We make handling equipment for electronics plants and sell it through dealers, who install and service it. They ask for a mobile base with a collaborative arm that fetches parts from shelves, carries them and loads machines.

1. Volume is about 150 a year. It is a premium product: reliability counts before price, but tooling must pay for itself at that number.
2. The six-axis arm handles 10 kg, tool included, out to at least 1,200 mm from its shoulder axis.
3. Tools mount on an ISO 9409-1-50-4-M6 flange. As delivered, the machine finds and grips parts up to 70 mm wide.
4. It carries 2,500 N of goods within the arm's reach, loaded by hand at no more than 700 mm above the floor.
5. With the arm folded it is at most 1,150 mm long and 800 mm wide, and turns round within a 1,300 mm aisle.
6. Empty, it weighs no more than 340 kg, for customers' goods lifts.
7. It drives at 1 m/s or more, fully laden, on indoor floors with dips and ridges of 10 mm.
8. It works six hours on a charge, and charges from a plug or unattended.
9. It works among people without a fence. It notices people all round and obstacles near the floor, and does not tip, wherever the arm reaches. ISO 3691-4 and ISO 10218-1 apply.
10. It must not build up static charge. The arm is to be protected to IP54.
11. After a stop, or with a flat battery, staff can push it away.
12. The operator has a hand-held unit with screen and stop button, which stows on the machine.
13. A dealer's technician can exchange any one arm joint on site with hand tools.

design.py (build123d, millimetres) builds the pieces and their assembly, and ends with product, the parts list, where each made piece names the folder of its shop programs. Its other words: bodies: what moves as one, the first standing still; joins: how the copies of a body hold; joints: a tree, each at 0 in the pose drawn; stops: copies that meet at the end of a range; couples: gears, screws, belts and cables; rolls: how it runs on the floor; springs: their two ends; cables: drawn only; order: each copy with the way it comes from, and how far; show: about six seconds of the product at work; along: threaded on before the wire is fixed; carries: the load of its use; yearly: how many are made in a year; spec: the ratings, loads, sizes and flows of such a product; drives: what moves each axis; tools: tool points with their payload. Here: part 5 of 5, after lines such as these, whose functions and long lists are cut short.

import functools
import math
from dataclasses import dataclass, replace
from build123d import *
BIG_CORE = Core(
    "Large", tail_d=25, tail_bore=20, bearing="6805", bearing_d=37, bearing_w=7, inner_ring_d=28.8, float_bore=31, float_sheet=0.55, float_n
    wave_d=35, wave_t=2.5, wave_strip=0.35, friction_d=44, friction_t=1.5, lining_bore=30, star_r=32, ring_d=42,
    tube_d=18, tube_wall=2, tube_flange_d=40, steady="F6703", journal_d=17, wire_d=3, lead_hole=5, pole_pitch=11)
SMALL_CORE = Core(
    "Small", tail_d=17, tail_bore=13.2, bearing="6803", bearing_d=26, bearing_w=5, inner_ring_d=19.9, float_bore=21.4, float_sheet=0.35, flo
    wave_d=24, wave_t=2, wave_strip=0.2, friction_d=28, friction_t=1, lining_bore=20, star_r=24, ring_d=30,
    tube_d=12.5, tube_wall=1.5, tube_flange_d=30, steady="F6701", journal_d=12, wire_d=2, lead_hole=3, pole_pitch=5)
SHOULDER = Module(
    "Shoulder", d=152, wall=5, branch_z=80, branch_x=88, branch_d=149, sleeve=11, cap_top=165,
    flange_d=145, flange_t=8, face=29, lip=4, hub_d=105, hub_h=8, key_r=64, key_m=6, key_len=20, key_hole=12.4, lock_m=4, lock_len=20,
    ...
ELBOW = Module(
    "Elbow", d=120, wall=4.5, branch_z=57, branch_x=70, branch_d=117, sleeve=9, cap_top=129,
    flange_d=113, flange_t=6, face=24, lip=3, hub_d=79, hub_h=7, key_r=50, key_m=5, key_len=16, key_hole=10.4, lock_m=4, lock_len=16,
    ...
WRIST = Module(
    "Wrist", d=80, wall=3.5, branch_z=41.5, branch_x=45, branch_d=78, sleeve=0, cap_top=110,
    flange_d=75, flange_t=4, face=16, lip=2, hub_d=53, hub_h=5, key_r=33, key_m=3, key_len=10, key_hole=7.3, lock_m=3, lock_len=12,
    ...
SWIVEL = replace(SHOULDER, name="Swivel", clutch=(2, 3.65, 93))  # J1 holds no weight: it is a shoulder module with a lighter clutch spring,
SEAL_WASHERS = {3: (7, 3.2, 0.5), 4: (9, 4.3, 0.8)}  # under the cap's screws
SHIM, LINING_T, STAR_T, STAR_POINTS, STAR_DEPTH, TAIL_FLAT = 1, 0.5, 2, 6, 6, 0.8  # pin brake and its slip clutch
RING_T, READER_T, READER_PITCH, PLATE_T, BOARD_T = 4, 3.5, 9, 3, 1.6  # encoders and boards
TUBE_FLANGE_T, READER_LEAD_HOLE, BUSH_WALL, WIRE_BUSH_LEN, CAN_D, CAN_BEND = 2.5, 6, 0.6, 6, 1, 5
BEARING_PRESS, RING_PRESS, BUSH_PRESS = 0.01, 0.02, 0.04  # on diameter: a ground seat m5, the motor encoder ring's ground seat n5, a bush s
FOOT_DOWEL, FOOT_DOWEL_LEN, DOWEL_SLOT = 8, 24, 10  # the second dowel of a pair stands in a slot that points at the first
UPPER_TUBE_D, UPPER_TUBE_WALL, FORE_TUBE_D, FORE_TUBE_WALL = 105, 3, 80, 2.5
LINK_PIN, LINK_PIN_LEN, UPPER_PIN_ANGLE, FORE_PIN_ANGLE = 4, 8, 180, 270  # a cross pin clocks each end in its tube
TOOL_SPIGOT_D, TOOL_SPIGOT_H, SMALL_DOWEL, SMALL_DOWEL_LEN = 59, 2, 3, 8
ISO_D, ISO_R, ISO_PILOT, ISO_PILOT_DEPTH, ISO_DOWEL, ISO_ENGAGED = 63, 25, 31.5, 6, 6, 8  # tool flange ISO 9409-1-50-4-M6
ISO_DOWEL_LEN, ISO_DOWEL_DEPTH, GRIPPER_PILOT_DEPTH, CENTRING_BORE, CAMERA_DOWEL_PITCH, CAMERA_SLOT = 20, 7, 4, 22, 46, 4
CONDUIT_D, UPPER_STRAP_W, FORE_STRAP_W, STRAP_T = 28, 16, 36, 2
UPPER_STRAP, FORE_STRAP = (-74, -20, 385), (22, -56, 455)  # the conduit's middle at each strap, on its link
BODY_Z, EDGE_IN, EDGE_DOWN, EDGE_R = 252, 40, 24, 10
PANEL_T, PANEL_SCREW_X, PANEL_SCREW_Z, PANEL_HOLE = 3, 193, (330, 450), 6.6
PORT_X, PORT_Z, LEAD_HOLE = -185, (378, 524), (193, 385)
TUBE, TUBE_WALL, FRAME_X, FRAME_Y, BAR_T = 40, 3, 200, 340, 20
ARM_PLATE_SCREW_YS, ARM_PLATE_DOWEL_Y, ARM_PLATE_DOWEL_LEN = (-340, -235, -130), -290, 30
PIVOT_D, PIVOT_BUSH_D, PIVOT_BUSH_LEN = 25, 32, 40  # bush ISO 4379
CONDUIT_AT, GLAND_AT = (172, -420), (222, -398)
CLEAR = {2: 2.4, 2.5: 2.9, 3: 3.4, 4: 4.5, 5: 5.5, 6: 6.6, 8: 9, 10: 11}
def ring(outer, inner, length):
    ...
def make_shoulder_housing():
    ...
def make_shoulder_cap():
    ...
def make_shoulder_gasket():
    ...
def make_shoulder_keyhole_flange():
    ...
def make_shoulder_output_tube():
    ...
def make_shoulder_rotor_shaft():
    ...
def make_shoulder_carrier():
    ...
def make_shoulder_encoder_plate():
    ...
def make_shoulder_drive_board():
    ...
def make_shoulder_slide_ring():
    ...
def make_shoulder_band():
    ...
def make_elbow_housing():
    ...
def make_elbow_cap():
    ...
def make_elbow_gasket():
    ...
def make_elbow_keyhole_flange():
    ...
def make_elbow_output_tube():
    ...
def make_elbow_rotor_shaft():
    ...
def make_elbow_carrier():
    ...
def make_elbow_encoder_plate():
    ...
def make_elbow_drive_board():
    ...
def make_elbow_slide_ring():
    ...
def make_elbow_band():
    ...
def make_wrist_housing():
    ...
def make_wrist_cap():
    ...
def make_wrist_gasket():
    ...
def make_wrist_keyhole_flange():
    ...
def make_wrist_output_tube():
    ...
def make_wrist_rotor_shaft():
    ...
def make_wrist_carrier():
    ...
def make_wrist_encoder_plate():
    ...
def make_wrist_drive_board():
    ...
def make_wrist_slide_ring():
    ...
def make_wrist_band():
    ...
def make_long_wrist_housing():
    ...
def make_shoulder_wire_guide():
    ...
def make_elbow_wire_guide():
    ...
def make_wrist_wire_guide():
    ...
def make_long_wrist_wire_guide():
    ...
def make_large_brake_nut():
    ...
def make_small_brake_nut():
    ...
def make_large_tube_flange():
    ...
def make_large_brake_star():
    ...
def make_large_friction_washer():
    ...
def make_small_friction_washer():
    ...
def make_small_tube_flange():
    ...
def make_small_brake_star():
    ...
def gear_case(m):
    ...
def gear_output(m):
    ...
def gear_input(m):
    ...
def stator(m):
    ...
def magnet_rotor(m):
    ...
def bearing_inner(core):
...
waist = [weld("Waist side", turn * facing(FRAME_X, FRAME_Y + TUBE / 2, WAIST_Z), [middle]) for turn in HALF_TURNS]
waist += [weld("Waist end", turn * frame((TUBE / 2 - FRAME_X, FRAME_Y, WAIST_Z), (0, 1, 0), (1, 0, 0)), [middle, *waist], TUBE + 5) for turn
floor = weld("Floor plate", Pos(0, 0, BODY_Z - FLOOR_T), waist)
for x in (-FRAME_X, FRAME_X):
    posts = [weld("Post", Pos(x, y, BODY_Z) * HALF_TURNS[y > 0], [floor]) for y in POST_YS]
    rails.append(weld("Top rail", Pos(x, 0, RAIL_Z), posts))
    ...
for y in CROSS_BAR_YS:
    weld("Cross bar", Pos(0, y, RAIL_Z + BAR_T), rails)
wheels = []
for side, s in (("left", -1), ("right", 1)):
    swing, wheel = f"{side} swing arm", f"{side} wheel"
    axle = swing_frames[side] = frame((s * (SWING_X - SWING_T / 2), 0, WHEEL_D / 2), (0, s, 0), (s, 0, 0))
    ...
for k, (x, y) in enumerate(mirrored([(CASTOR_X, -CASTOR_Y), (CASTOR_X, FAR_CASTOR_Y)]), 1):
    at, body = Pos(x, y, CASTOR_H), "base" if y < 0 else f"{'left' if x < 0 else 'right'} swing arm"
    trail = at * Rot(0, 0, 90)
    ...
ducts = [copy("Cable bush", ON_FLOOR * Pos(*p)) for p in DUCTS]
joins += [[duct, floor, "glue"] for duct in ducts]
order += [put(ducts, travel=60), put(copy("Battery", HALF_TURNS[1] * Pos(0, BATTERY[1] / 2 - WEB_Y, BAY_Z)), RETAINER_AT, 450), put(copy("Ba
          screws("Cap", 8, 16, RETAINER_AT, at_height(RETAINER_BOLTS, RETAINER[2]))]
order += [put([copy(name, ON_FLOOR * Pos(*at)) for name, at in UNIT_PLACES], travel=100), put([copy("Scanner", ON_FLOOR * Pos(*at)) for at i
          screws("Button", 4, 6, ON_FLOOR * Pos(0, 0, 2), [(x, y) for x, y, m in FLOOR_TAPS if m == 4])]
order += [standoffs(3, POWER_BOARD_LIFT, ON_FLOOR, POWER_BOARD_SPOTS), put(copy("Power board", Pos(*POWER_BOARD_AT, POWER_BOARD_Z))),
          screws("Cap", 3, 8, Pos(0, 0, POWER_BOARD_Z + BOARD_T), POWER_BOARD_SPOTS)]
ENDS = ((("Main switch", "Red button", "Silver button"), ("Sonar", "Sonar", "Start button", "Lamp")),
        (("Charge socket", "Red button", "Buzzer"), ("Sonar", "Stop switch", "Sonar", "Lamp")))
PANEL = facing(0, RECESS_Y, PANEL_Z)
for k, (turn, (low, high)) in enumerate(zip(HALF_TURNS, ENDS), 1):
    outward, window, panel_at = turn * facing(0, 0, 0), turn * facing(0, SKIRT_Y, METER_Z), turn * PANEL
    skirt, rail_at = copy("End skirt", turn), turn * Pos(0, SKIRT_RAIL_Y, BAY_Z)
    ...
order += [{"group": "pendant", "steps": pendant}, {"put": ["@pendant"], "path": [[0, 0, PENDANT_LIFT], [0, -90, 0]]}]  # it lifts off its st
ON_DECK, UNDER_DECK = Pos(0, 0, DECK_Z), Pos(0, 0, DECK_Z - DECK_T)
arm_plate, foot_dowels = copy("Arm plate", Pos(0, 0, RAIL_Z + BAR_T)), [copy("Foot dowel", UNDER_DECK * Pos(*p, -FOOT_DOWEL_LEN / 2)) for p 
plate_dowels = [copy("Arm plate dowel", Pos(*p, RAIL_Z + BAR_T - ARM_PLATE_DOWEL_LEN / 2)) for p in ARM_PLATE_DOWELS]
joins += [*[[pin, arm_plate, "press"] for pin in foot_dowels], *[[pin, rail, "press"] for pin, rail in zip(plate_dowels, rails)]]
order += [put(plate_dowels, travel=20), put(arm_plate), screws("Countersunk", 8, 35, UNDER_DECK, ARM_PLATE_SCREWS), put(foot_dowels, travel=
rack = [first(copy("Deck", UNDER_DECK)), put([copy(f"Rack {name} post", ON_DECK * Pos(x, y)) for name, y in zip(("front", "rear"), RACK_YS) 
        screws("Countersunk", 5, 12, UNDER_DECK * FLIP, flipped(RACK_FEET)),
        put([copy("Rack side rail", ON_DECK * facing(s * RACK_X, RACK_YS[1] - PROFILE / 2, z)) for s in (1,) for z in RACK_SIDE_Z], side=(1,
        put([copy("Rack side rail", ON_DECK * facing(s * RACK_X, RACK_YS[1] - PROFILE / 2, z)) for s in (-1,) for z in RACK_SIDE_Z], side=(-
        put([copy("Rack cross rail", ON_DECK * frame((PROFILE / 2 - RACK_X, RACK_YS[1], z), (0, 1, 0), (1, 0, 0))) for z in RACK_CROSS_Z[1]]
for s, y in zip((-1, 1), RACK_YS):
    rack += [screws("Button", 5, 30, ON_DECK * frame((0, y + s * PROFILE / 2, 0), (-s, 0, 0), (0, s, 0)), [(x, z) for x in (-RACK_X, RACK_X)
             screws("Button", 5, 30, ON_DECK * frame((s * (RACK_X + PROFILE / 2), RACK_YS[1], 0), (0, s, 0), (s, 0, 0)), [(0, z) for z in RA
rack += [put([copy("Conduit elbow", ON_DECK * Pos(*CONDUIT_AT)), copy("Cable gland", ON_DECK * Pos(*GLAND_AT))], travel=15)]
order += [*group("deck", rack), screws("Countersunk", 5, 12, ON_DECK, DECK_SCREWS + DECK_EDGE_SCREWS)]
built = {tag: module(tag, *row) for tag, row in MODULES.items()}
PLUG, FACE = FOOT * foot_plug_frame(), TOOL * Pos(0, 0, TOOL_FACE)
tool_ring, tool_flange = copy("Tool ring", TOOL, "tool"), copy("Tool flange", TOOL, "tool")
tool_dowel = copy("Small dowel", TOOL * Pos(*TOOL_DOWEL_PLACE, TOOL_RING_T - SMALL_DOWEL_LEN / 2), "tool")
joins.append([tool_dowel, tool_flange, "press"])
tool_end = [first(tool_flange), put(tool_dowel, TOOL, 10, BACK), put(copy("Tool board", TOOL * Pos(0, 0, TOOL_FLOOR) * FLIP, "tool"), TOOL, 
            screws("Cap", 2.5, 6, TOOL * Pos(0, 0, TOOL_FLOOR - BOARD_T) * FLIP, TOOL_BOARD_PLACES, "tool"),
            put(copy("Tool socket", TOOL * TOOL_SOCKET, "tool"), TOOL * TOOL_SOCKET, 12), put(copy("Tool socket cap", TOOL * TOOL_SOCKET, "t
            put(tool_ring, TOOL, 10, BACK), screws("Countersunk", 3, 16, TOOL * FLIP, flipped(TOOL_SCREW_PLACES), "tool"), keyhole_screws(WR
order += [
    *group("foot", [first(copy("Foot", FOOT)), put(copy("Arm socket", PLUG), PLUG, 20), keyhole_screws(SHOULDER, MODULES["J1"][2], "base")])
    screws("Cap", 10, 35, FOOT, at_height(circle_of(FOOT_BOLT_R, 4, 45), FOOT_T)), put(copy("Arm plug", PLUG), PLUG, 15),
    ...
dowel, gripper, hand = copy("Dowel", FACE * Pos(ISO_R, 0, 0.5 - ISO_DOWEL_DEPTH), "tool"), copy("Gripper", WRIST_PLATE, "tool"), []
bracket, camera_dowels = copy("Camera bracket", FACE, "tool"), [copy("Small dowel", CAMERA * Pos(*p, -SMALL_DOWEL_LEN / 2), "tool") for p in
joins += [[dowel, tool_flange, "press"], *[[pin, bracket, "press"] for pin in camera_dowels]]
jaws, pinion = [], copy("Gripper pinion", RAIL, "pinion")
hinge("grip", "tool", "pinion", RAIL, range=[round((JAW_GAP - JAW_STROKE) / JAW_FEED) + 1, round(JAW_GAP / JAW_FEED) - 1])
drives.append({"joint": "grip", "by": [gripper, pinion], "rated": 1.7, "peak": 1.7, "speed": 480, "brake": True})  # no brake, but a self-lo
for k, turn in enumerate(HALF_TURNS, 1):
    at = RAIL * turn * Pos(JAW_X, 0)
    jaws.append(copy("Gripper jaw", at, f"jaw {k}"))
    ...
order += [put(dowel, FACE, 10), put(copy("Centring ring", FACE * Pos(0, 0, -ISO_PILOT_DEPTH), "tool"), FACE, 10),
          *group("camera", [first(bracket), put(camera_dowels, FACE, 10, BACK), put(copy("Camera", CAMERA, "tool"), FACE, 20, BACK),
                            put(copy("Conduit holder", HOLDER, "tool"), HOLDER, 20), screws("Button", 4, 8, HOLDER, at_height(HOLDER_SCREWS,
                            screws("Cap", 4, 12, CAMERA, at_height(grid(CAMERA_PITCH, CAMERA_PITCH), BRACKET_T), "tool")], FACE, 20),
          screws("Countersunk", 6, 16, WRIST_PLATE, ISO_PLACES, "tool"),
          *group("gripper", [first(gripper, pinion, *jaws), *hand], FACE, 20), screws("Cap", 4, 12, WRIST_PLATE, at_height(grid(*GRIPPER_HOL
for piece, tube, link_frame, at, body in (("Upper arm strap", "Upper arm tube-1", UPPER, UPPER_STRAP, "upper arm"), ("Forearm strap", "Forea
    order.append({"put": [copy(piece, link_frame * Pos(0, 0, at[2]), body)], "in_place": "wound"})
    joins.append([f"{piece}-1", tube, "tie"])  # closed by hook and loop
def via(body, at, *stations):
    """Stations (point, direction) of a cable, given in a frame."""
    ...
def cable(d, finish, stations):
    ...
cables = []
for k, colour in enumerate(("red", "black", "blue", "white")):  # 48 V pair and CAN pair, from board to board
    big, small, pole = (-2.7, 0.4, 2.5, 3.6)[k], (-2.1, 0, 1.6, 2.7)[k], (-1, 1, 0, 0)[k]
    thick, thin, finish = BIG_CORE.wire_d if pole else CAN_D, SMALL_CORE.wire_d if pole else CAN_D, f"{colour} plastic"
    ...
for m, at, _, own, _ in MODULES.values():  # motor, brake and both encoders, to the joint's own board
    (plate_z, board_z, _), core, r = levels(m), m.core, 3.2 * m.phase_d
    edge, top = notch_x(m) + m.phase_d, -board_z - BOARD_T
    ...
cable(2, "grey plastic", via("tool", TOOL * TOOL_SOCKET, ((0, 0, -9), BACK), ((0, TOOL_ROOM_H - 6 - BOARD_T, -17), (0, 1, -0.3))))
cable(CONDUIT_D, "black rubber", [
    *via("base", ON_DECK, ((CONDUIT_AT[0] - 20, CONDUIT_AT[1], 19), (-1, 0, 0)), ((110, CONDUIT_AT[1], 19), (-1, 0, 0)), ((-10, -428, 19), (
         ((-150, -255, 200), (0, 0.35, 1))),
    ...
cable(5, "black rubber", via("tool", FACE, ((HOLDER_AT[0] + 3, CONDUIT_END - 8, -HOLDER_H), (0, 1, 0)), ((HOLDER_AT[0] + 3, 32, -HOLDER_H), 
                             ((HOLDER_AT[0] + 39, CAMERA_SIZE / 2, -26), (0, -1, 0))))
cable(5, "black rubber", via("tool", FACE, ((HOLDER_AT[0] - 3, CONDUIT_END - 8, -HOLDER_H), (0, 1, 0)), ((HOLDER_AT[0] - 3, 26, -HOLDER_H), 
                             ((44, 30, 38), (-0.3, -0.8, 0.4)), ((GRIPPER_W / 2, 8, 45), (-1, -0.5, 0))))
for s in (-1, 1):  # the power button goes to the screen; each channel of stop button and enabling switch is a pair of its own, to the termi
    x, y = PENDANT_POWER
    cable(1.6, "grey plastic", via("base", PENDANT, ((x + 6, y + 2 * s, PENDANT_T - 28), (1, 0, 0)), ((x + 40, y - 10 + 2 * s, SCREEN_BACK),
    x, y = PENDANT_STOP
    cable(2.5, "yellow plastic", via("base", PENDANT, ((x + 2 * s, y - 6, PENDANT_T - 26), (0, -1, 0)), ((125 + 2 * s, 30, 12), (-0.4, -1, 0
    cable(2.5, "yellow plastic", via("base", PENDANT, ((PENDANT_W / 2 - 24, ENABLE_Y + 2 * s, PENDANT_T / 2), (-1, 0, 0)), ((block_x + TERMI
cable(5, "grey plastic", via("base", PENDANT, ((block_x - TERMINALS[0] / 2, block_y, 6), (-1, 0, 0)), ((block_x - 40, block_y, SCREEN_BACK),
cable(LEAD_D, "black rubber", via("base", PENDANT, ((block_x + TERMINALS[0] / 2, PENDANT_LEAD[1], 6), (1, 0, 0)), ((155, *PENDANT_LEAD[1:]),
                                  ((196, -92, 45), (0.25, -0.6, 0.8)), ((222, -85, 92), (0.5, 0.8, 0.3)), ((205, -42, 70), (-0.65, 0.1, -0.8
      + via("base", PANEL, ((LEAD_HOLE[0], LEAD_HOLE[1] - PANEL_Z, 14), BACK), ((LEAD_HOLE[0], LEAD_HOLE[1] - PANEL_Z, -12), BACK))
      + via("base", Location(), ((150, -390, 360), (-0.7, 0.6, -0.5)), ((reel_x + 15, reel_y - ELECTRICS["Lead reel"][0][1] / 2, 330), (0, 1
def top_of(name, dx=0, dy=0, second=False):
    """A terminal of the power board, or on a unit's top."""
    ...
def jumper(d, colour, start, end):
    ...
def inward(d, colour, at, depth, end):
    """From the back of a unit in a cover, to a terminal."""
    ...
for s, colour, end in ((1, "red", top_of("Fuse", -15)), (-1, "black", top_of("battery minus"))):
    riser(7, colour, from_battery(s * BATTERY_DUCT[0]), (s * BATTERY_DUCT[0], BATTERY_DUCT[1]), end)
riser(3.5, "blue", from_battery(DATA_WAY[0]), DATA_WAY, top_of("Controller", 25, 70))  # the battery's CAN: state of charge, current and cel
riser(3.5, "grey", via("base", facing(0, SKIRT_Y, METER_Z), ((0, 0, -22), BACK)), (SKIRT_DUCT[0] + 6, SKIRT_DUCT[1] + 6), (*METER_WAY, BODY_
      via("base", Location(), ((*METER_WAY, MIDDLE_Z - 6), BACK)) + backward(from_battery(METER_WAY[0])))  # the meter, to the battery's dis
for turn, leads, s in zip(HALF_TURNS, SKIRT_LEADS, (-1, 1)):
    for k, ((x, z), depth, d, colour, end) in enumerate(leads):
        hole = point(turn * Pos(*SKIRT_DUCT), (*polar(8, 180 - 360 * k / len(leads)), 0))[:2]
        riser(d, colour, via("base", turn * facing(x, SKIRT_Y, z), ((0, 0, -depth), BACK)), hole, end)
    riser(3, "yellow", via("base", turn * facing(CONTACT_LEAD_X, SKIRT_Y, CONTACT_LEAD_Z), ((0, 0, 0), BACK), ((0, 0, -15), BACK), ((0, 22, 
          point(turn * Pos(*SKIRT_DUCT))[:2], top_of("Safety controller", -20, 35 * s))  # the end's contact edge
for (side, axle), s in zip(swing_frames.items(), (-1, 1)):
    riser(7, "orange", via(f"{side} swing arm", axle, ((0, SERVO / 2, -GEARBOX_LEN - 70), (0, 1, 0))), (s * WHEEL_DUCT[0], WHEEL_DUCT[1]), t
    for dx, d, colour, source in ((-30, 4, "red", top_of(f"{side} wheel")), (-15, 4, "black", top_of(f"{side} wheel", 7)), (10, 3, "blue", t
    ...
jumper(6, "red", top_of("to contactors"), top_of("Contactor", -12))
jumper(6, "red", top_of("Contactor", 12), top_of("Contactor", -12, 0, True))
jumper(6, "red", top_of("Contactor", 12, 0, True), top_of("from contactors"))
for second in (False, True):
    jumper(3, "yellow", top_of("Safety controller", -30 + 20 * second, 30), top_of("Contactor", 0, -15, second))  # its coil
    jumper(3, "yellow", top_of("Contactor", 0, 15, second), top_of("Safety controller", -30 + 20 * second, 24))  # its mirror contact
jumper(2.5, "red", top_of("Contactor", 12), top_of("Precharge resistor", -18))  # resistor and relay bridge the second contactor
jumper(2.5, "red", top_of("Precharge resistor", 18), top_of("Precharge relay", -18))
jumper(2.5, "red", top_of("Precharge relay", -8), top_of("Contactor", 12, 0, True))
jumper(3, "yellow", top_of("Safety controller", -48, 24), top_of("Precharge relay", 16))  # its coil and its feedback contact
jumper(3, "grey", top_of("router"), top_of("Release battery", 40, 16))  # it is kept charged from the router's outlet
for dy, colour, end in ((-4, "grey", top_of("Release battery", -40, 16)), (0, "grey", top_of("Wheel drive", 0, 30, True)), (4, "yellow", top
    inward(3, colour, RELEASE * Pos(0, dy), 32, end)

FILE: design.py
jumper(3, "grey", top_of("Wheel drive", -8, 30, True), top_of("Wheel drive", 0, 30))  # the forced release, on to the other wheel's brake
for name, spot, source in (("Converter", (-40, -30), "converter"), ("Converter", (40, 30), "24 V"), ("Brake resistor", (55, 0), "resistor"), ("Controller", (0, 70), "controller"),
                           ("Safety controller", (20, -30), "safety"), ("Router", (-25, 0), "router")):
    jumper(4.5, "grey", top_of(source), top_of(name, *spot))
jumper(4, "yellow", top_of("Lead reel", -20), top_of("Safety controller", -48, -30))  # both channels of the pendant's stop button and of its enabling switch
jumper(5, "grey", top_of("Lead reel", -40), top_of("Controller", 40, -55))  # the screen, by six of the lead's ways; the two switches take eight, and earth one
jumper(4, "grey", top_of("gripper"), top_of("Safety controller", 48, 10))
jumper(3, "blue", top_of("arm", 8), top_of("Controller", 75, 70))  # the CAN pair of the arm's cable
jumper(3, "yellow", top_of("Brake resistor", -55), top_of("Safety controller", -48, 10))  # its thermal switch drops the contactors
jumper(4.5, "green", top_of("Controller", 90, 70), top_of("Router", 25))
jumper(4.5, "green", top_of("Controller", 40, 70), top_of("Safety controller", 40, -30))
for (x, y), dy in zip(SCANNER_PLACES, (-30, 30)):
    s = math.copysign(1, x)
    cable(5, "yellow plastic", via("base", Location(), ((x, y, BODY_Z + 48), (0, 0, 1)), ((s * FRAME_X, y, 360), (-s, 0, 0)), ((s * 130, -s * 310, 385), (0, s, 0)), (top_of("Safety controller", 0, dy), BACK)))
for k, (turn, (_, high)) in enumerate(zip(HALF_TURNS, ENDS)):
    for j, (piece, at) in enumerate(zip(high, side_fitting_frames())):
        for s in (-1, 1) if piece == "Lamp" else (0,):
            end = top_of("Safety controller", 48, 30) if piece == "Stop switch" else top_of("Controller", 20 * j - 100 + 100 * k + 3 * s, 55 - 110 * (k == 0))
            inward(2 if s else 3, "grey", turn * at * Pos(0, 3 * s), 30 if piece == "Stop switch" else 32, end)
for j, z in enumerate(PORT_Z):
    inward(4, "grey", PANEL * Pos(PORT_X, z - PANEL_Z, PANEL_T), 32, top_of("Controller", -100 + 15 * j, -80))
for x, y in FAN_MIDDLES:
    for s, colour in ((-1, "red"), (1, "black")):
        inward(2, colour, HALF_TURNS[1] * PANEL * Pos(x + 3 * s, y), 25, top_of("fans", 1.5 * s, x / 70))
cable(11, "black rubber", via("base", PLUG, ((0, 0, 70), (0, 0, 1))) + via("base", ON_DECK, ((200, -320, 44), (0.7, -0.6, 0.45)), ((222, -364, 62), (0.1, -1, 0)), ((*GLAND_AT, 28), BACK), ((*GLAND_AT, -40), BACK),
                                                                           ((150, -385, -110), (-1, 0.35, -0.3)), ((70, -150, -150), (-0.1, 1, 0))) + via("base", Location(), (top_of("arm", 3), BACK)))
cable(9, "grey plastic", via("base", ON_DECK, ((*CONDUIT_AT, 10), BACK), ((*CONDUIT_AT, -45), BACK), ((120, -350, -130), (-0.4, 0.8, -0.5))) + via("base", Location(), (top_of("Controller", 100, -75), BACK)))
cable(4, "grey plastic", via("base", ON_DECK, ((CONDUIT_AT[0] - 7, CONDUIT_AT[1], 10), BACK), ((CONDUIT_AT[0] - 7, CONDUIT_AT[1], -45), BACK), ((100, -350, -110), (-0.2, 1, -0.2)), ((110, 60, -125), (0, 1, 0)))
      + via("base", Location(), (top_of("Safety controller", 48, -10), BACK)))  # the gripper's 24 V
cable(3, "blue plastic", via("base", ON_DECK, ((CONDUIT_AT[0], CONDUIT_AT[1] - 7, 10), BACK), ((CONDUIT_AT[0], CONDUIT_AT[1] - 7, -45), BACK), ((110, -360, -140), (-0.4, 0.8, -0.5)))
      + via("base", Location(), (top_of("Controller", 85, -75), BACK)))  # the gripper's RS-485, which shares its lead in the conduit


def copies(name, piece):
    return [at * piece for at in places[name]]


if __name__ == "__main__":
    assembly = Compound(children=[
        *copies("Bottom plate", make_bottom_plate()),  # Bottom plate
        *copies("Web", make_web()),  # Web
        *copies("Bulkhead", make_bulkhead()),  # Bulkhead
        *copies("Jack pad", make_jack_pad()),  # Jack pad
        *copies("Retainer lug", make_retainer_lug()),  # Retainer lug
        *copies("Castor box", make_castor_box()),  # Castor box
        *copies("Middle plate", make_middle_plate()),  # Middle plate
        *copies("Waist side", make_waist_side()),  # Waist side
        *copies("Waist end", make_waist_end()),  # Waist end
        *copies("Floor plate", make_floor_plate()),  # Floor plate
        *copies("Post", make_post()),  # Post
        *copies("Top rail", make_top_rail()),  # Top rail
        *copies("Cover bracket", make_cover_bracket()),  # Cover bracket
        *copies("Side bracket", make_side_bracket()),  # Side bracket
        *copies("Cross bar", make_cross_bar()),  # Cross bar
        *copies("Castor plate", make_castor_plate()),  # Castor plate
        *copies("Castor fork", make_castor_fork()),  # Castor fork
        *copies("Castor wheel", make_castor_wheel()),  # Castor wheel
        *copies("Swing arm", make_swing_arm()),  # Swing arm
        *copies("Castor pad", make_castor_pad()),  # Castor pad
        *copies("Pivot bush", ring(PIVOT_BUSH_D + BUSH_PRESS, PIVOT_D, PIVOT_BUSH_LEN)),  # Pivot bush
        *copies("Wheel motor", make_wheel_motor()),  # Wheel motor
        *copies("Wheel motor output", make_wheel_motor_output()),  # Wheel motor output
        *copies("Wheel hub", make_wheel_hub()),  # Wheel hub
        *copies("Tyre", make_tyre()),  # Tyre
        *copies("Clevis", make_clevis()),  # Clevis
        *copies("Pivot pin", make_pivot_pin()),  # Pivot pin
        *copies("Pivot circlip", circlip(PIVOT_D)),  # Pivot circlip
        *copies("Spring seat", make_spring_seat()),  # Spring seat
        *copies("Wheel spring", make_wheel_spring()),  # Wheel spring
        *copies("Cable bush", make_cable_bush()),  # Cable bush
        *copies("Battery", make_battery()),  # Battery
        *copies("Battery retainer", make_battery_retainer()),  # Battery retainer
        *copies("Controller", electric_unit("Controller")),  # Controller
        *copies("Wheel drive", electric_unit("Wheel drive")),  # Wheel drive
        *copies("Converter", electric_unit("Converter")),  # Converter
        *copies("Safety controller", electric_unit("Safety controller")),  # Safety controller
        *copies("Contactor", electric_unit("Contactor")),  # Contactor
        *copies("Precharge resistor", electric_unit("Precharge resistor")),  # Precharge resistor
        *copies("Precharge relay", electric_unit("Precharge relay")),  # Precharge relay
        *copies("Release battery", electric_unit("Release battery")),  # Release battery
        *copies("Fuse", electric_unit("Fuse")),  # Fuse
        *copies("Brake resistor", electric_unit("Brake resistor")),  # Brake resistor
        *copies("Router", electric_unit("Router")),  # Router
        *copies("Lead reel", electric_unit("Lead reel")),  # Lead reel
        *copies("Scanner", make_scanner()),  # Scanner
        *copies("Power board", make_power_board()),  # Power board
        *copies("End skirt", make_end_skirt()),  # End skirt
        *copies("Battery meter", make_battery_meter()),  # Battery meter
        *copies("Skirt rail", make_skirt_rail()),  # Skirt rail
        *copies("Main switch", make_main_switch()),  # Main switch
        *copies("Panel nut M22", panel_nut(22)),  # Panel nut M22
        *copies("Red button", fitting(*FITTINGS["Red button"][0])),  # Red button
        *copies("Silver button", fitting(*FITTINGS["Silver button"][0])),  # Silver button
        *copies("Side skirt", make_side_skirt()),  # Side skirt
        *copies("End contact edge", make_end_contact_edge()),  # End contact edge
        *copies("Side contact edge", make_side_contact_edge()),  # Side contact edge
        *copies("Side panel", make_side_panel()),  # Side panel
        *copies("Clinch nut", make_clinch_nut()),  # Clinch nut
        *copies("End cover", make_end_cover()),  # End cover
        *copies("Sonar", fitting(*FITTINGS["Sonar"][0])),  # Sonar
        *copies("Panel nut M16", panel_nut(16)),  # Panel nut M16
        *copies("Start button", fitting(*FITTINGS["Start button"][0])),  # Start button
        *copies("Lamp", fitting(*FITTINGS["Lamp"][0])),  # Lamp
        *copies("Pendant case", make_pendant_case()),  # Pendant case
        *copies("Insert", make_insert()),  # Insert
        *copies("Pendant back", make_pendant_back()),  # Pendant back
        *copies("Pendant panel", make_pendant_panel()),  # Pendant panel
        *copies("Cord grip", snap_bush(0)),  # Cord grip
        *copies("Lead grommet", snap_bush(0.8)),  # Lead grommet
        *copies("Pendant stud", make_pendant_stud()),  # Pendant stud
        *copies("Terminal block", make_terminal_block()),  # Terminal block
        *copies("Enabling switch", fitting(*FITTINGS["Enabling switch"][0])),  # Enabling switch
        *copies("Touch screen", make_touch_screen()),  # Touch screen
        *copies("Stop switch", fitting(*FITTINGS["Stop switch"][0])),  # Stop switch
        *copies("Stop head", stop_head(28)),  # Stop head
        *copies("Power button", fitting(*FITTINGS["Power button"][0])),  # Power button
        *copies("Service port", fitting(*FITTINGS["Service port"][0])),  # Service port
        *copies("Charging plate", make_charging_plate()),  # Charging plate
        *copies("Charge socket", fitting(*FITTINGS["Charge socket"][0])),  # Charge socket
        *copies("Buzzer", fitting(*FITTINGS["Buzzer"][0])),  # Buzzer
        *copies("Vent panel", make_vent_panel()),  # Vent panel
        *copies("Release switch", fitting(*FITTINGS["Release switch"][0])),  # Release switch
        *copies("Fan", make_fan()),  # Fan
        *copies("Arm plate", make_arm_plate()),  # Arm plate
        *copies("Foot dowel", dowel_pin(FOOT_DOWEL, FOOT_DOWEL_LEN)),  # Foot dowel
        *copies("Arm plate dowel", dowel_pin(FOOT_DOWEL, ARM_PLATE_DOWEL_LEN)),  # Arm plate dowel
        *copies("Deck", make_deck()),  # Deck
        *copies("Rack front post", make_rack_front_post()),  # Rack front post
        *copies("Rack rear post", make_rack_rear_post()),  # Rack rear post
        *copies("Rack side rail", make_rack_side_rail()),  # Rack side rail
        *copies("Rack cross rail", make_rack_cross_rail()),  # Rack cross rail
        *copies("Conduit elbow", make_conduit_elbow()),  # Conduit elbow
        *copies("Cable gland", make_cable_gland()),  # Cable gland
        *copies("Shoulder housing", make_shoulder_housing()),  # Shoulder housing
        *copies("Shoulder stator", stator(SHOULDER)),  # Shoulder stator
        *copies("Shoulder magnet rotor", magnet_rotor(SHOULDER)),  # Shoulder magnet rotor
        *copies("Shoulder gear case", gear_case(SHOULDER)),  # Shoulder gear case
        *copies("Shoulder gear output", gear_output(SHOULDER)),  # Shoulder gear output
        *copies("Shoulder gear input", gear_input(SHOULDER)),  # Shoulder gear input
        *copies("Shoulder rotor shaft", make_shoulder_rotor_shaft()),  # Shoulder rotor shaft
        *copies("Shoulder keyhole flange", make_shoulder_keyhole_flange()),  # Shoulder keyhole flange
        *copies("Shoulder output tube", make_shoulder_output_tube()),  # Shoulder output tube
        *copies("Large tube flange", make_large_tube_flange()),  # Large tube flange
        *copies("Shoulder carrier", make_shoulder_carrier()),  # Shoulder carrier

        *copies("Large bearing inner ring", bearing_inner(BIG_CORE)),  # Large bearing inner ring
        *copies("Large bearing outer ring", bearing_outer(BIG_CORE)),  # Large bearing outer ring
        *copies("Large shim", ring(BIG_CORE.tail_d + 3, BIG_CORE.tail_d + 0.1, SHIM)),  # Large shim
        *copies("Large brake star", make_large_brake_star()),  # Large brake star
        *copies("Large friction washer", make_large_friction_washer()),  # Large friction washer
        *copies("Shoulder wave spring", wave_spring(SHOULDER)),  # Shoulder wave spring
        *copies("Swivel wave spring", wave_spring(SWIVEL)),  # Swivel wave spring
        *copies("Elbow wave spring", wave_spring(ELBOW)),  # Elbow wave spring
        *copies("Large brake lining", brake_lining(BIG_CORE)),  # Large brake lining
        *copies("Large brake nut", make_large_brake_nut()),  # Large brake nut
        *copies("Large rotor wave washer", rotor_wave_washer(BIG_CORE)),  # Large rotor wave washer
        *copies("Large motor encoder ring", motor_encoder_ring(BIG_CORE)),  # Large motor encoder ring
        *copies("Large output encoder ring", output_encoder_ring(BIG_CORE)),  # Large output encoder ring
        *copies("Shoulder encoder plate", make_shoulder_encoder_plate()),  # Shoulder encoder plate
        *copies("Large tube bearing inner ring", steady_inner(BIG_CORE)),  # Large tube bearing inner ring
        *copies("Large tube bearing outer ring", steady_outer(BIG_CORE)),  # Large tube bearing outer ring
        *copies("Large tube wave washer", tube_wave_washer(BIG_CORE)),  # Large tube wave washer
        *copies("Large motor encoder reader", encoder_reader(BIG_CORE, 2.5)),  # Large motor encoder reader
        *copies("Large output encoder reader", encoder_reader(BIG_CORE, CLEAR[2.5])),  # Large output encoder reader
        *copies("Brake solenoid", make_brake_solenoid()),  # Brake solenoid
        *copies("Brake pin", make_brake_pin()),  # Brake pin
        *copies("Panel nut M12", panel_nut(12)),  # Panel nut M12
        *copies("Large lead bush", lead_bush(BIG_CORE.lead_hole, BIG_CORE.bearing_w + 1)),  # Large lead bush
        *copies("Large wire bush", lead_bush(BIG_CORE.tube_bore, WIRE_BUSH_LEN)),  # Large wire bush
        *copies("Small lead bush", lead_bush(SMALL_CORE.lead_hole, SMALL_CORE.bearing_w + 1)),  # Small lead bush
        *copies("Small wire bush", lead_bush(SMALL_CORE.tube_bore, WIRE_BUSH_LEN)),  # Small wire bush
        *copies("Wire grommet", make_wire_grommet()),  # Wire grommet
        *copies("Cable tie", make_cable_tie()),  # Cable tie
        *copies("Reader lead bush", lead_bush(READER_LEAD_HOLE, PLATE_T)),  # Reader lead bush
        *copies("Shoulder gasket", make_shoulder_gasket()),  # Shoulder gasket
        *copies("Shoulder cap", make_shoulder_cap()),  # Shoulder cap
        *copies("Shoulder drive board", make_shoulder_drive_board()),  # Shoulder drive board
        *copies("Sealing washer M4", ring(*SEAL_WASHERS[4])),  # Sealing washer M4
        *copies("Elbow housing", make_elbow_housing()),  # Elbow housing
        *copies("Elbow stator", stator(ELBOW)),  # Elbow stator
        *copies("Elbow magnet rotor", magnet_rotor(ELBOW)),  # Elbow magnet rotor
        *copies("Elbow gear case", gear_case(ELBOW)),  # Elbow gear case
        *copies("Elbow gear output", gear_output(ELBOW)),  # Elbow gear output
        *copies("Elbow gear input", gear_input(ELBOW)),  # Elbow gear input
        *copies("Elbow rotor shaft", make_elbow_rotor_shaft()),  # Elbow rotor shaft
        *copies("Elbow keyhole flange", make_elbow_keyhole_flange()),  # Elbow keyhole flange
        *copies("Elbow output tube", make_elbow_output_tube()),  # Elbow output tube
        *copies("Elbow carrier", make_elbow_carrier()),  # Elbow carrier
        *copies("Elbow encoder plate", make_elbow_encoder_plate()),  # Elbow encoder plate
        *copies("Elbow gasket", make_elbow_gasket()),  # Elbow gasket
        *copies("Elbow cap", make_elbow_cap()),  # Elbow cap
        *copies("Elbow drive board", make_elbow_drive_board()),  # Elbow drive board
        *copies("Long wrist housing", make_long_wrist_housing()),  # Long wrist housing
        *copies("Wrist stator", stator(WRIST)),  # Wrist stator
        *copies("Wrist magnet rotor", magnet_rotor(WRIST)),  # Wrist magnet rotor
        *copies("Wrist gear case", gear_case(WRIST)),  # Wrist gear case
        *copies("Wrist gear output", gear_output(WRIST)),  # Wrist gear output
        *copies("Wrist gear input", gear_input(WRIST)),  # Wrist gear input
        *copies("Wrist rotor shaft", make_wrist_rotor_shaft()),  # Wrist rotor shaft
        *copies("Wrist keyhole flange", make_wrist_keyhole_flange()),  # Wrist keyhole flange
        *copies("Wrist output tube", make_wrist_output_tube()),  # Wrist output tube
        *copies("Small tube flange", make_small_tube_flange()),  # Small tube flange
        *copies("Wrist carrier", make_wrist_carrier()),  # Wrist carrier
        *copies("Small bearing inner ring", bearing_inner(SMALL_CORE)),  # Small bearing inner ring
        *copies("Small bearing outer ring", bearing_outer(SMALL_CORE)),  # Small bearing outer ring
        *copies("Small shim", ring(SMALL_CORE.tail_d + 3, SMALL_CORE.tail_d + 0.1, SHIM)),  # Small shim
        *copies("Small brake star", make_small_brake_star()),  # Small brake star
        *copies("Small friction washer", make_small_friction_washer()),  # Small friction washer
        *copies("Wrist wave spring", wave_spring(WRIST)),  # Wrist wave spring
        *copies("Small brake lining", brake_lining(SMALL_CORE)),  # Small brake lining
        *copies("Small brake nut", make_small_brake_nut()),  # Small brake nut
        *copies("Small rotor wave washer", rotor_wave_washer(SMALL_CORE)),  # Small rotor wave washer
        *copies("Small motor encoder ring", motor_encoder_ring(SMALL_CORE)),  # Small motor encoder ring
        *copies("Small output encoder ring", output_encoder_ring(SMALL_CORE)),  # Small output encoder ring
        *copies("Wrist encoder plate", make_wrist_encoder_plate()),  # Wrist encoder plate
        *copies("Small tube bearing inner ring", steady_inner(SMALL_CORE)),  # Small tube bearing inner ring
        *copies("Small tube bearing outer ring", steady_outer(SMALL_CORE)),  # Small tube bearing outer ring
        *copies("Small tube wave washer", tube_wave_washer(SMALL_CORE)),  # Small tube wave washer
        *copies("Small motor encoder reader", encoder_reader(SMALL_CORE, 2.5)),  # Small motor encoder reader
        *copies("Small output encoder reader", encoder_reader(SMALL_CORE, CLEAR[2.5])),  # Small output encoder reader
        *copies("Wrist gasket", make_wrist_gasket()),  # Wrist gasket
        *copies("Wrist cap", make_wrist_cap()),  # Wrist cap
        *copies("Wrist drive board", make_wrist_drive_board()),  # Wrist drive board
        *copies("Sealing washer M3", ring(*SEAL_WASHERS[3])),  # Sealing washer M3
        *copies("Wrist housing", make_wrist_housing()),  # Wrist housing
        *copies("Shoulder wire guide", make_shoulder_wire_guide()),  # Shoulder wire guide
        *copies("Elbow wire guide", make_elbow_wire_guide()),  # Elbow wire guide
        *copies("Long wrist wire guide", make_long_wrist_wire_guide()),  # Long wrist wire guide
        *copies("Wrist wire guide", make_wrist_wire_guide()),  # Wrist wire guide
        *copies("Tool ring", make_tool_ring()),  # Tool ring
        *copies("Tool flange", make_tool_flange()),  # Tool flange
        *copies("Tool board", make_tool_board()),  # Tool board
        *copies("Tool socket", make_tool_socket()),  # Tool socket
        *copies("Tool socket cap", make_tool_socket_cap()),  # Tool socket cap
        *copies("Foot", make_foot()),  # Foot
        *copies("Arm socket", make_arm_socket()),  # Arm socket
        *copies("Arm plug", make_arm_plug()),  # Arm plug
        *copies("Shoulder slide ring", make_shoulder_slide_ring()),  # Shoulder slide ring
        *copies("Shoulder band", make_shoulder_band()),  # Shoulder band
        *copies("Upper arm root", make_upper_arm_root()),  # Upper arm root
        *copies("Upper arm head", make_upper_arm_head()),  # Upper arm head
        *copies("Upper arm tube", make_upper_arm_tube()),  # Upper arm tube
        *copies("Elbow slide ring", make_elbow_slide_ring()),  # Elbow slide ring
        *copies("Elbow band", make_elbow_band()),  # Elbow band
        *copies("Elbow casting", make_elbow_casting()),  # Elbow casting
        *copies("Forearm end", make_forearm_end()),  # Forearm end
        *copies("Forearm tube", make_forearm_tube()),  # Forearm tube
        *copies("Wrist slide ring", make_wrist_slide_ring()),  # Wrist slide ring
        *copies("Wrist band", make_wrist_band()),  # Wrist band
        *copies("Link pin", dowel_pin(LINK_PIN, LINK_PIN_LEN)),  # Link pin
        *copies("Small dowel", dowel_pin(SMALL_DOWEL, SMALL_DOWEL_LEN)),  # Small dowel
        *copies("Dowel", dowel_pin(ISO_DOWEL, ISO_DOWEL_LEN)),  # Dowel
        *copies("Centring ring", make_centring_ring()),  # Centring ring
        *copies("Gripper", make_gripper()),  # Gripper
        *copies("Gripper pinion", make_gripper_pinion()),  # Gripper pinion
        *copies("Gripper jaw", make_gripper_jaw()),  # Gripper jaw
        *copies("Finger", make_finger()),  # Finger
        *copies("Finger pad", make_finger_pad()),  # Finger pad
        *copies("Camera bracket", make_camera_bracket()),  # Camera bracket
        *copies("Camera", make_camera()),  # Camera
        *copies("Conduit holder", make_conduit_holder()),  # Conduit holder
        *copies("Upper arm strap", strap(UPPER_TUBE_D, UPPER_STRAP, UPPER_STRAP_W)),  # Upper arm strap
        *copies("Forearm strap", strap(FORE_TUBE_D, FORE_STRAP, FORE_STRAP_W)),  # Forearm strap
        *copies("Button screw M4x12", make_button_screw(4, 12)),  # Button screw M4x12
        *copies("Button screw M4x6", make_button_screw(4, 6)),  # Button screw M4x6
        *copies("Button screw M4x8", make_button_screw(4, 8)),  # Button screw M4x8
        *copies("Button screw M5x10", make_button_screw(5, 10)),  # Button screw M5x10
        *copies("Button screw M5x12", make_button_screw(5, 12)),  # Button screw M5x12
        *copies("Button screw M5x30", make_button_screw(5, 30)),  # Button screw M5x30
        *copies("Cap screw M10x35", make_cap_screw(10, 35)),  # Cap screw M10x35
        *copies("Cap screw M2.5x10", make_cap_screw(2.5, 10)),  # Cap screw M2.5x10
        *copies("Cap screw M2.5x6", make_cap_screw(2.5, 6)),  # Cap screw M2.5x6
        *copies("Cap screw M3x16", make_cap_screw(3, 16)),  # Cap screw M3x16
        *copies("Cap screw M3x25", make_cap_screw(3, 25)),  # Cap screw M3x25
        *copies("Cap screw M3x8", make_cap_screw(3, 8)),  # Cap screw M3x8
        *copies("Cap screw M4x10", make_cap_screw(4, 10)),  # Cap screw M4x10
        *copies("Cap screw M4x12", make_cap_screw(4, 12)),  # Cap screw M4x12
        *copies("Cap screw M4x35", make_cap_screw(4, 35)),  # Cap screw M4x35
        *copies("Cap screw M5x12", make_cap_screw(5, 12)),  # Cap screw M5x12
        *copies("Cap screw M5x16", make_cap_screw(5, 16)),  # Cap screw M5x16
        *copies("Cap screw M5x30", make_cap_screw(5, 30)),  # Cap screw M5x30
        *copies("Cap screw M6x16", make_cap_screw(6, 16)),  # Cap screw M6x16
        *copies("Cap screw M6x20", make_cap_screw(6, 20)),  # Cap screw M6x20
        *copies("Cap screw M6x40", make_cap_screw(6, 40)),  # Cap screw M6x40
        *copies("Cap screw M8x16", make_cap_screw(8, 16)),  # Cap screw M8x16
        *copies("Cap screw M8x80", make_cap_screw(8, 80)),  # Cap screw M8x80
        *copies("Countersunk screw M3x16", make_countersunk_screw(3, 16)),  # Countersunk screw M3x16
        *copies("Countersunk screw M3x6", make_countersunk_screw(3, 6)),  # Countersunk screw M3x6
        *copies("Countersunk screw M3x8", make_countersunk_screw(3, 8)),  # Countersunk screw M3x8
        *copies("Countersunk screw M4x10", make_countersunk_screw(4, 10)),  # Countersunk screw M4x10
        *copies("Countersunk screw M5x12", make_countersunk_screw(5, 12)),  # Countersunk screw M5x12
        *copies("Countersunk screw M6x16", make_countersunk_screw(6, 16)),  # Countersunk screw M6x16
        *copies("Countersunk screw M8x35", make_countersunk_screw(8, 35)),  # Countersunk screw M8x35
        *copies("Hexagon screw M3x10", make_keyhole_screw(3, 10)),  # Hexagon screw M3x10
        *copies("Hexagon screw M5x16", make_keyhole_screw(5, 16)),  # Hexagon screw M5x16
        *copies("Hexagon screw M6x20", make_keyhole_screw(6, 20)),  # Hexagon screw M6x20
        *copies("Hexagon screw M8x16", make_hexagon_screw(8, 16)),  # Hexagon screw M8x16
        *copies("Set screw M2.5x5", make_set_screw(2.5, 5)),  # Set screw M2.5x5
        *copies("Set screw M3x12", make_set_screw(3, 12)),  # Set screw M3x12
        *copies("Set screw M4x16", make_set_screw(4, 16)),  # Set screw M4x16
        *copies("Set screw M4x20", make_set_screw(4, 20)),  # Set screw M4x20
        *copies("Set screw M5x10", make_set_screw(5, 10)),  # Set screw M5x10
        *copies("Standoff M3x8", make_standoff(3, 8)),  # Standoff M3x8
        *copies("Standoff M3x10", make_standoff(3, 10)),  # Standoff M3x10
        *copies("Standoff M3x12", make_standoff(3, 12)),  # Standoff M3x12
        *copies("Standoff M3x20", make_standoff(3, 20)),  # Standoff M3x20
        *copies("Standoff M3x35", make_standoff(3, 35)),  # Standoff M3x35
        *copies("Standoff M4x10", make_standoff(4, 10)),  # Standoff M4x10
        *copies("Standoff M4x13", make_standoff(4, 13)),  # Standoff M4x13
        *copies("Standoff M4x16", make_standoff(4, 16)),  # Standoff M4x16
        *copies("Standoff M4x22", make_standoff(4, 22)),  # Standoff M4x22
        *copies("Standoff M4x25", make_standoff(4, 25)),  # Standoff M4x25
        *copies("Tapping screw 3.5x9.5", make_tapping_screw(3.5, 9.5)),  # Tapping screw 3.5x9.5
    ])

product = {
    "name": "Mobile manipulator with six-axis arm",
    "yearly": 150,
    "pieces": pieces,
    "bodies": bodies,
    "joins": joins,
    "joints": joints,
    "stops": stops,
    "couples": couples,
    "springs": springs,
    "drives": drives,
    "tools": [{"on": "Tool flange-1", "at": point(FACE), "payload_kg": 10}],
    "carries": [{"on": ["Deck-1"], "newtons": 2500}],
    "rolls": {"along": [0, 1, 0], "wheels": wheels},

    # Supply rails
    #   48 V raw, 40 A: battery, fuse, main switch, power board; charge socket and dock contacts (dead until docked, behind their diode) feed it through a 30 A fuse on the board
    #   48 V switched: two contactors in series, whose coils the safety controller drives; each wheel drive has a 20 A fuse, the braking resistor 15 A, the arm 30 A; the arm stands while the base drives
    #     reset: only if both mirror contacts and the precharge relay report open; the first contactor closes without load, the relay charges the drives through 10 ohm (5.5 A at most), and 0.5 s later the second closes
    #     arm: AWG 12 with ring lugs on M3 screw terminals through J1, J2 and J3, whose drives give 35, 35 and 18 A at peak; the controller keeps the arm's draw under 30 A
    #     wrists: a 15 A fuse on J3's board, then AWG 16 with ferrules in screw terminals, 7 A a drive; the tool board has a 2 A fuse behind its plug
    #   24 V, 15 A: converter (10 A fuse); 7 A fuse for the controller (with pendant, lamps, sonars and camera, 3.6 A); 5 A each for safety controller (with scanners and coils), router, fans and gripper
    #   24 V for the brake release, 1 A: a buffer battery of its own, which works with the main switch off or the main battery flat
    # Drivers and inputs
    #   J1 to J6: motor (three leads), brake solenoid and two encoders (grey leads) on the joint's own drive board; red and black 48 V, blue and white CAN from board to board
    #   wheels: motor, brake and encoder by one orange cable to each wheel drive; CAN (blue) from the controller; safe torque off (yellow) from the safety controller
    #   release switch: puts the buffer battery on both drives' forced-release inputs, so that the robot can be pushed; its second contact holds the safety controller in a stop
    #   scanners, four contact edges, stop buttons, enabling switch and the resistor's thermal switch: safety controller; on a stop the drives brake, then the contactors drop, and all pins and brakes close
    #   gripper: one lead in the conduit, with RS-485 from the controller and 24 V through two relay contacts of the safety controller, which open on a stop; its worm holds the work
    #   battery: it counts its charge by its own shunt, and tells the controller by CAN and the meter by a lead of its own
    #   braking resistor: the power board switches it by itself, on at 57.7 V and off at 56.5 V
    #   camera: conduit; tool socket: tool board; fans: power board; lamps, sonars and the pendant's screen: controller
    # A lead with several cores is drawn as one, and its plugs are left off
    "cables": cables,
    "order": order,
    "show": [
        {"move": {"roll": 400, "J1": 0}, "seconds": 1},
        {"move": {"J2": -14, "J3": 2, "J4": -12, "grip": -170}, "seconds": 0.9},
        {"move": {"grip": 115}, "seconds": 0.4},
        {"move": {"J2": 4, "J3": 6, "J4": 10}, "seconds": 0.7},
        {"move": {"J1": -62, "J2": 4, "J3": -22, "J4": -18, "J5": 0, "J6": 90}, "seconds": 1.3},
        {"move": {"grip": -170}, "seconds": 0.4},
        {"move": {"J1": 120, "J2": 0, "J3": 0, "J4": 0, "J5": 45, "J6": -90}, "seconds": 1.5},
        {"move": {"roll": 0, "J1": 0, "J5": 0, "J6": 0, "grip": 0}, "seconds": 1.2},
    ],
    # 250 kg base, 38.5 kg arm, and an estimated 5 kg of tool, rack and pendant
    "spec": {"grams": 293500, "volts": 48, "run_hours": 6, "mates": [["Tool flange-1", "PCD 50"]]},
}
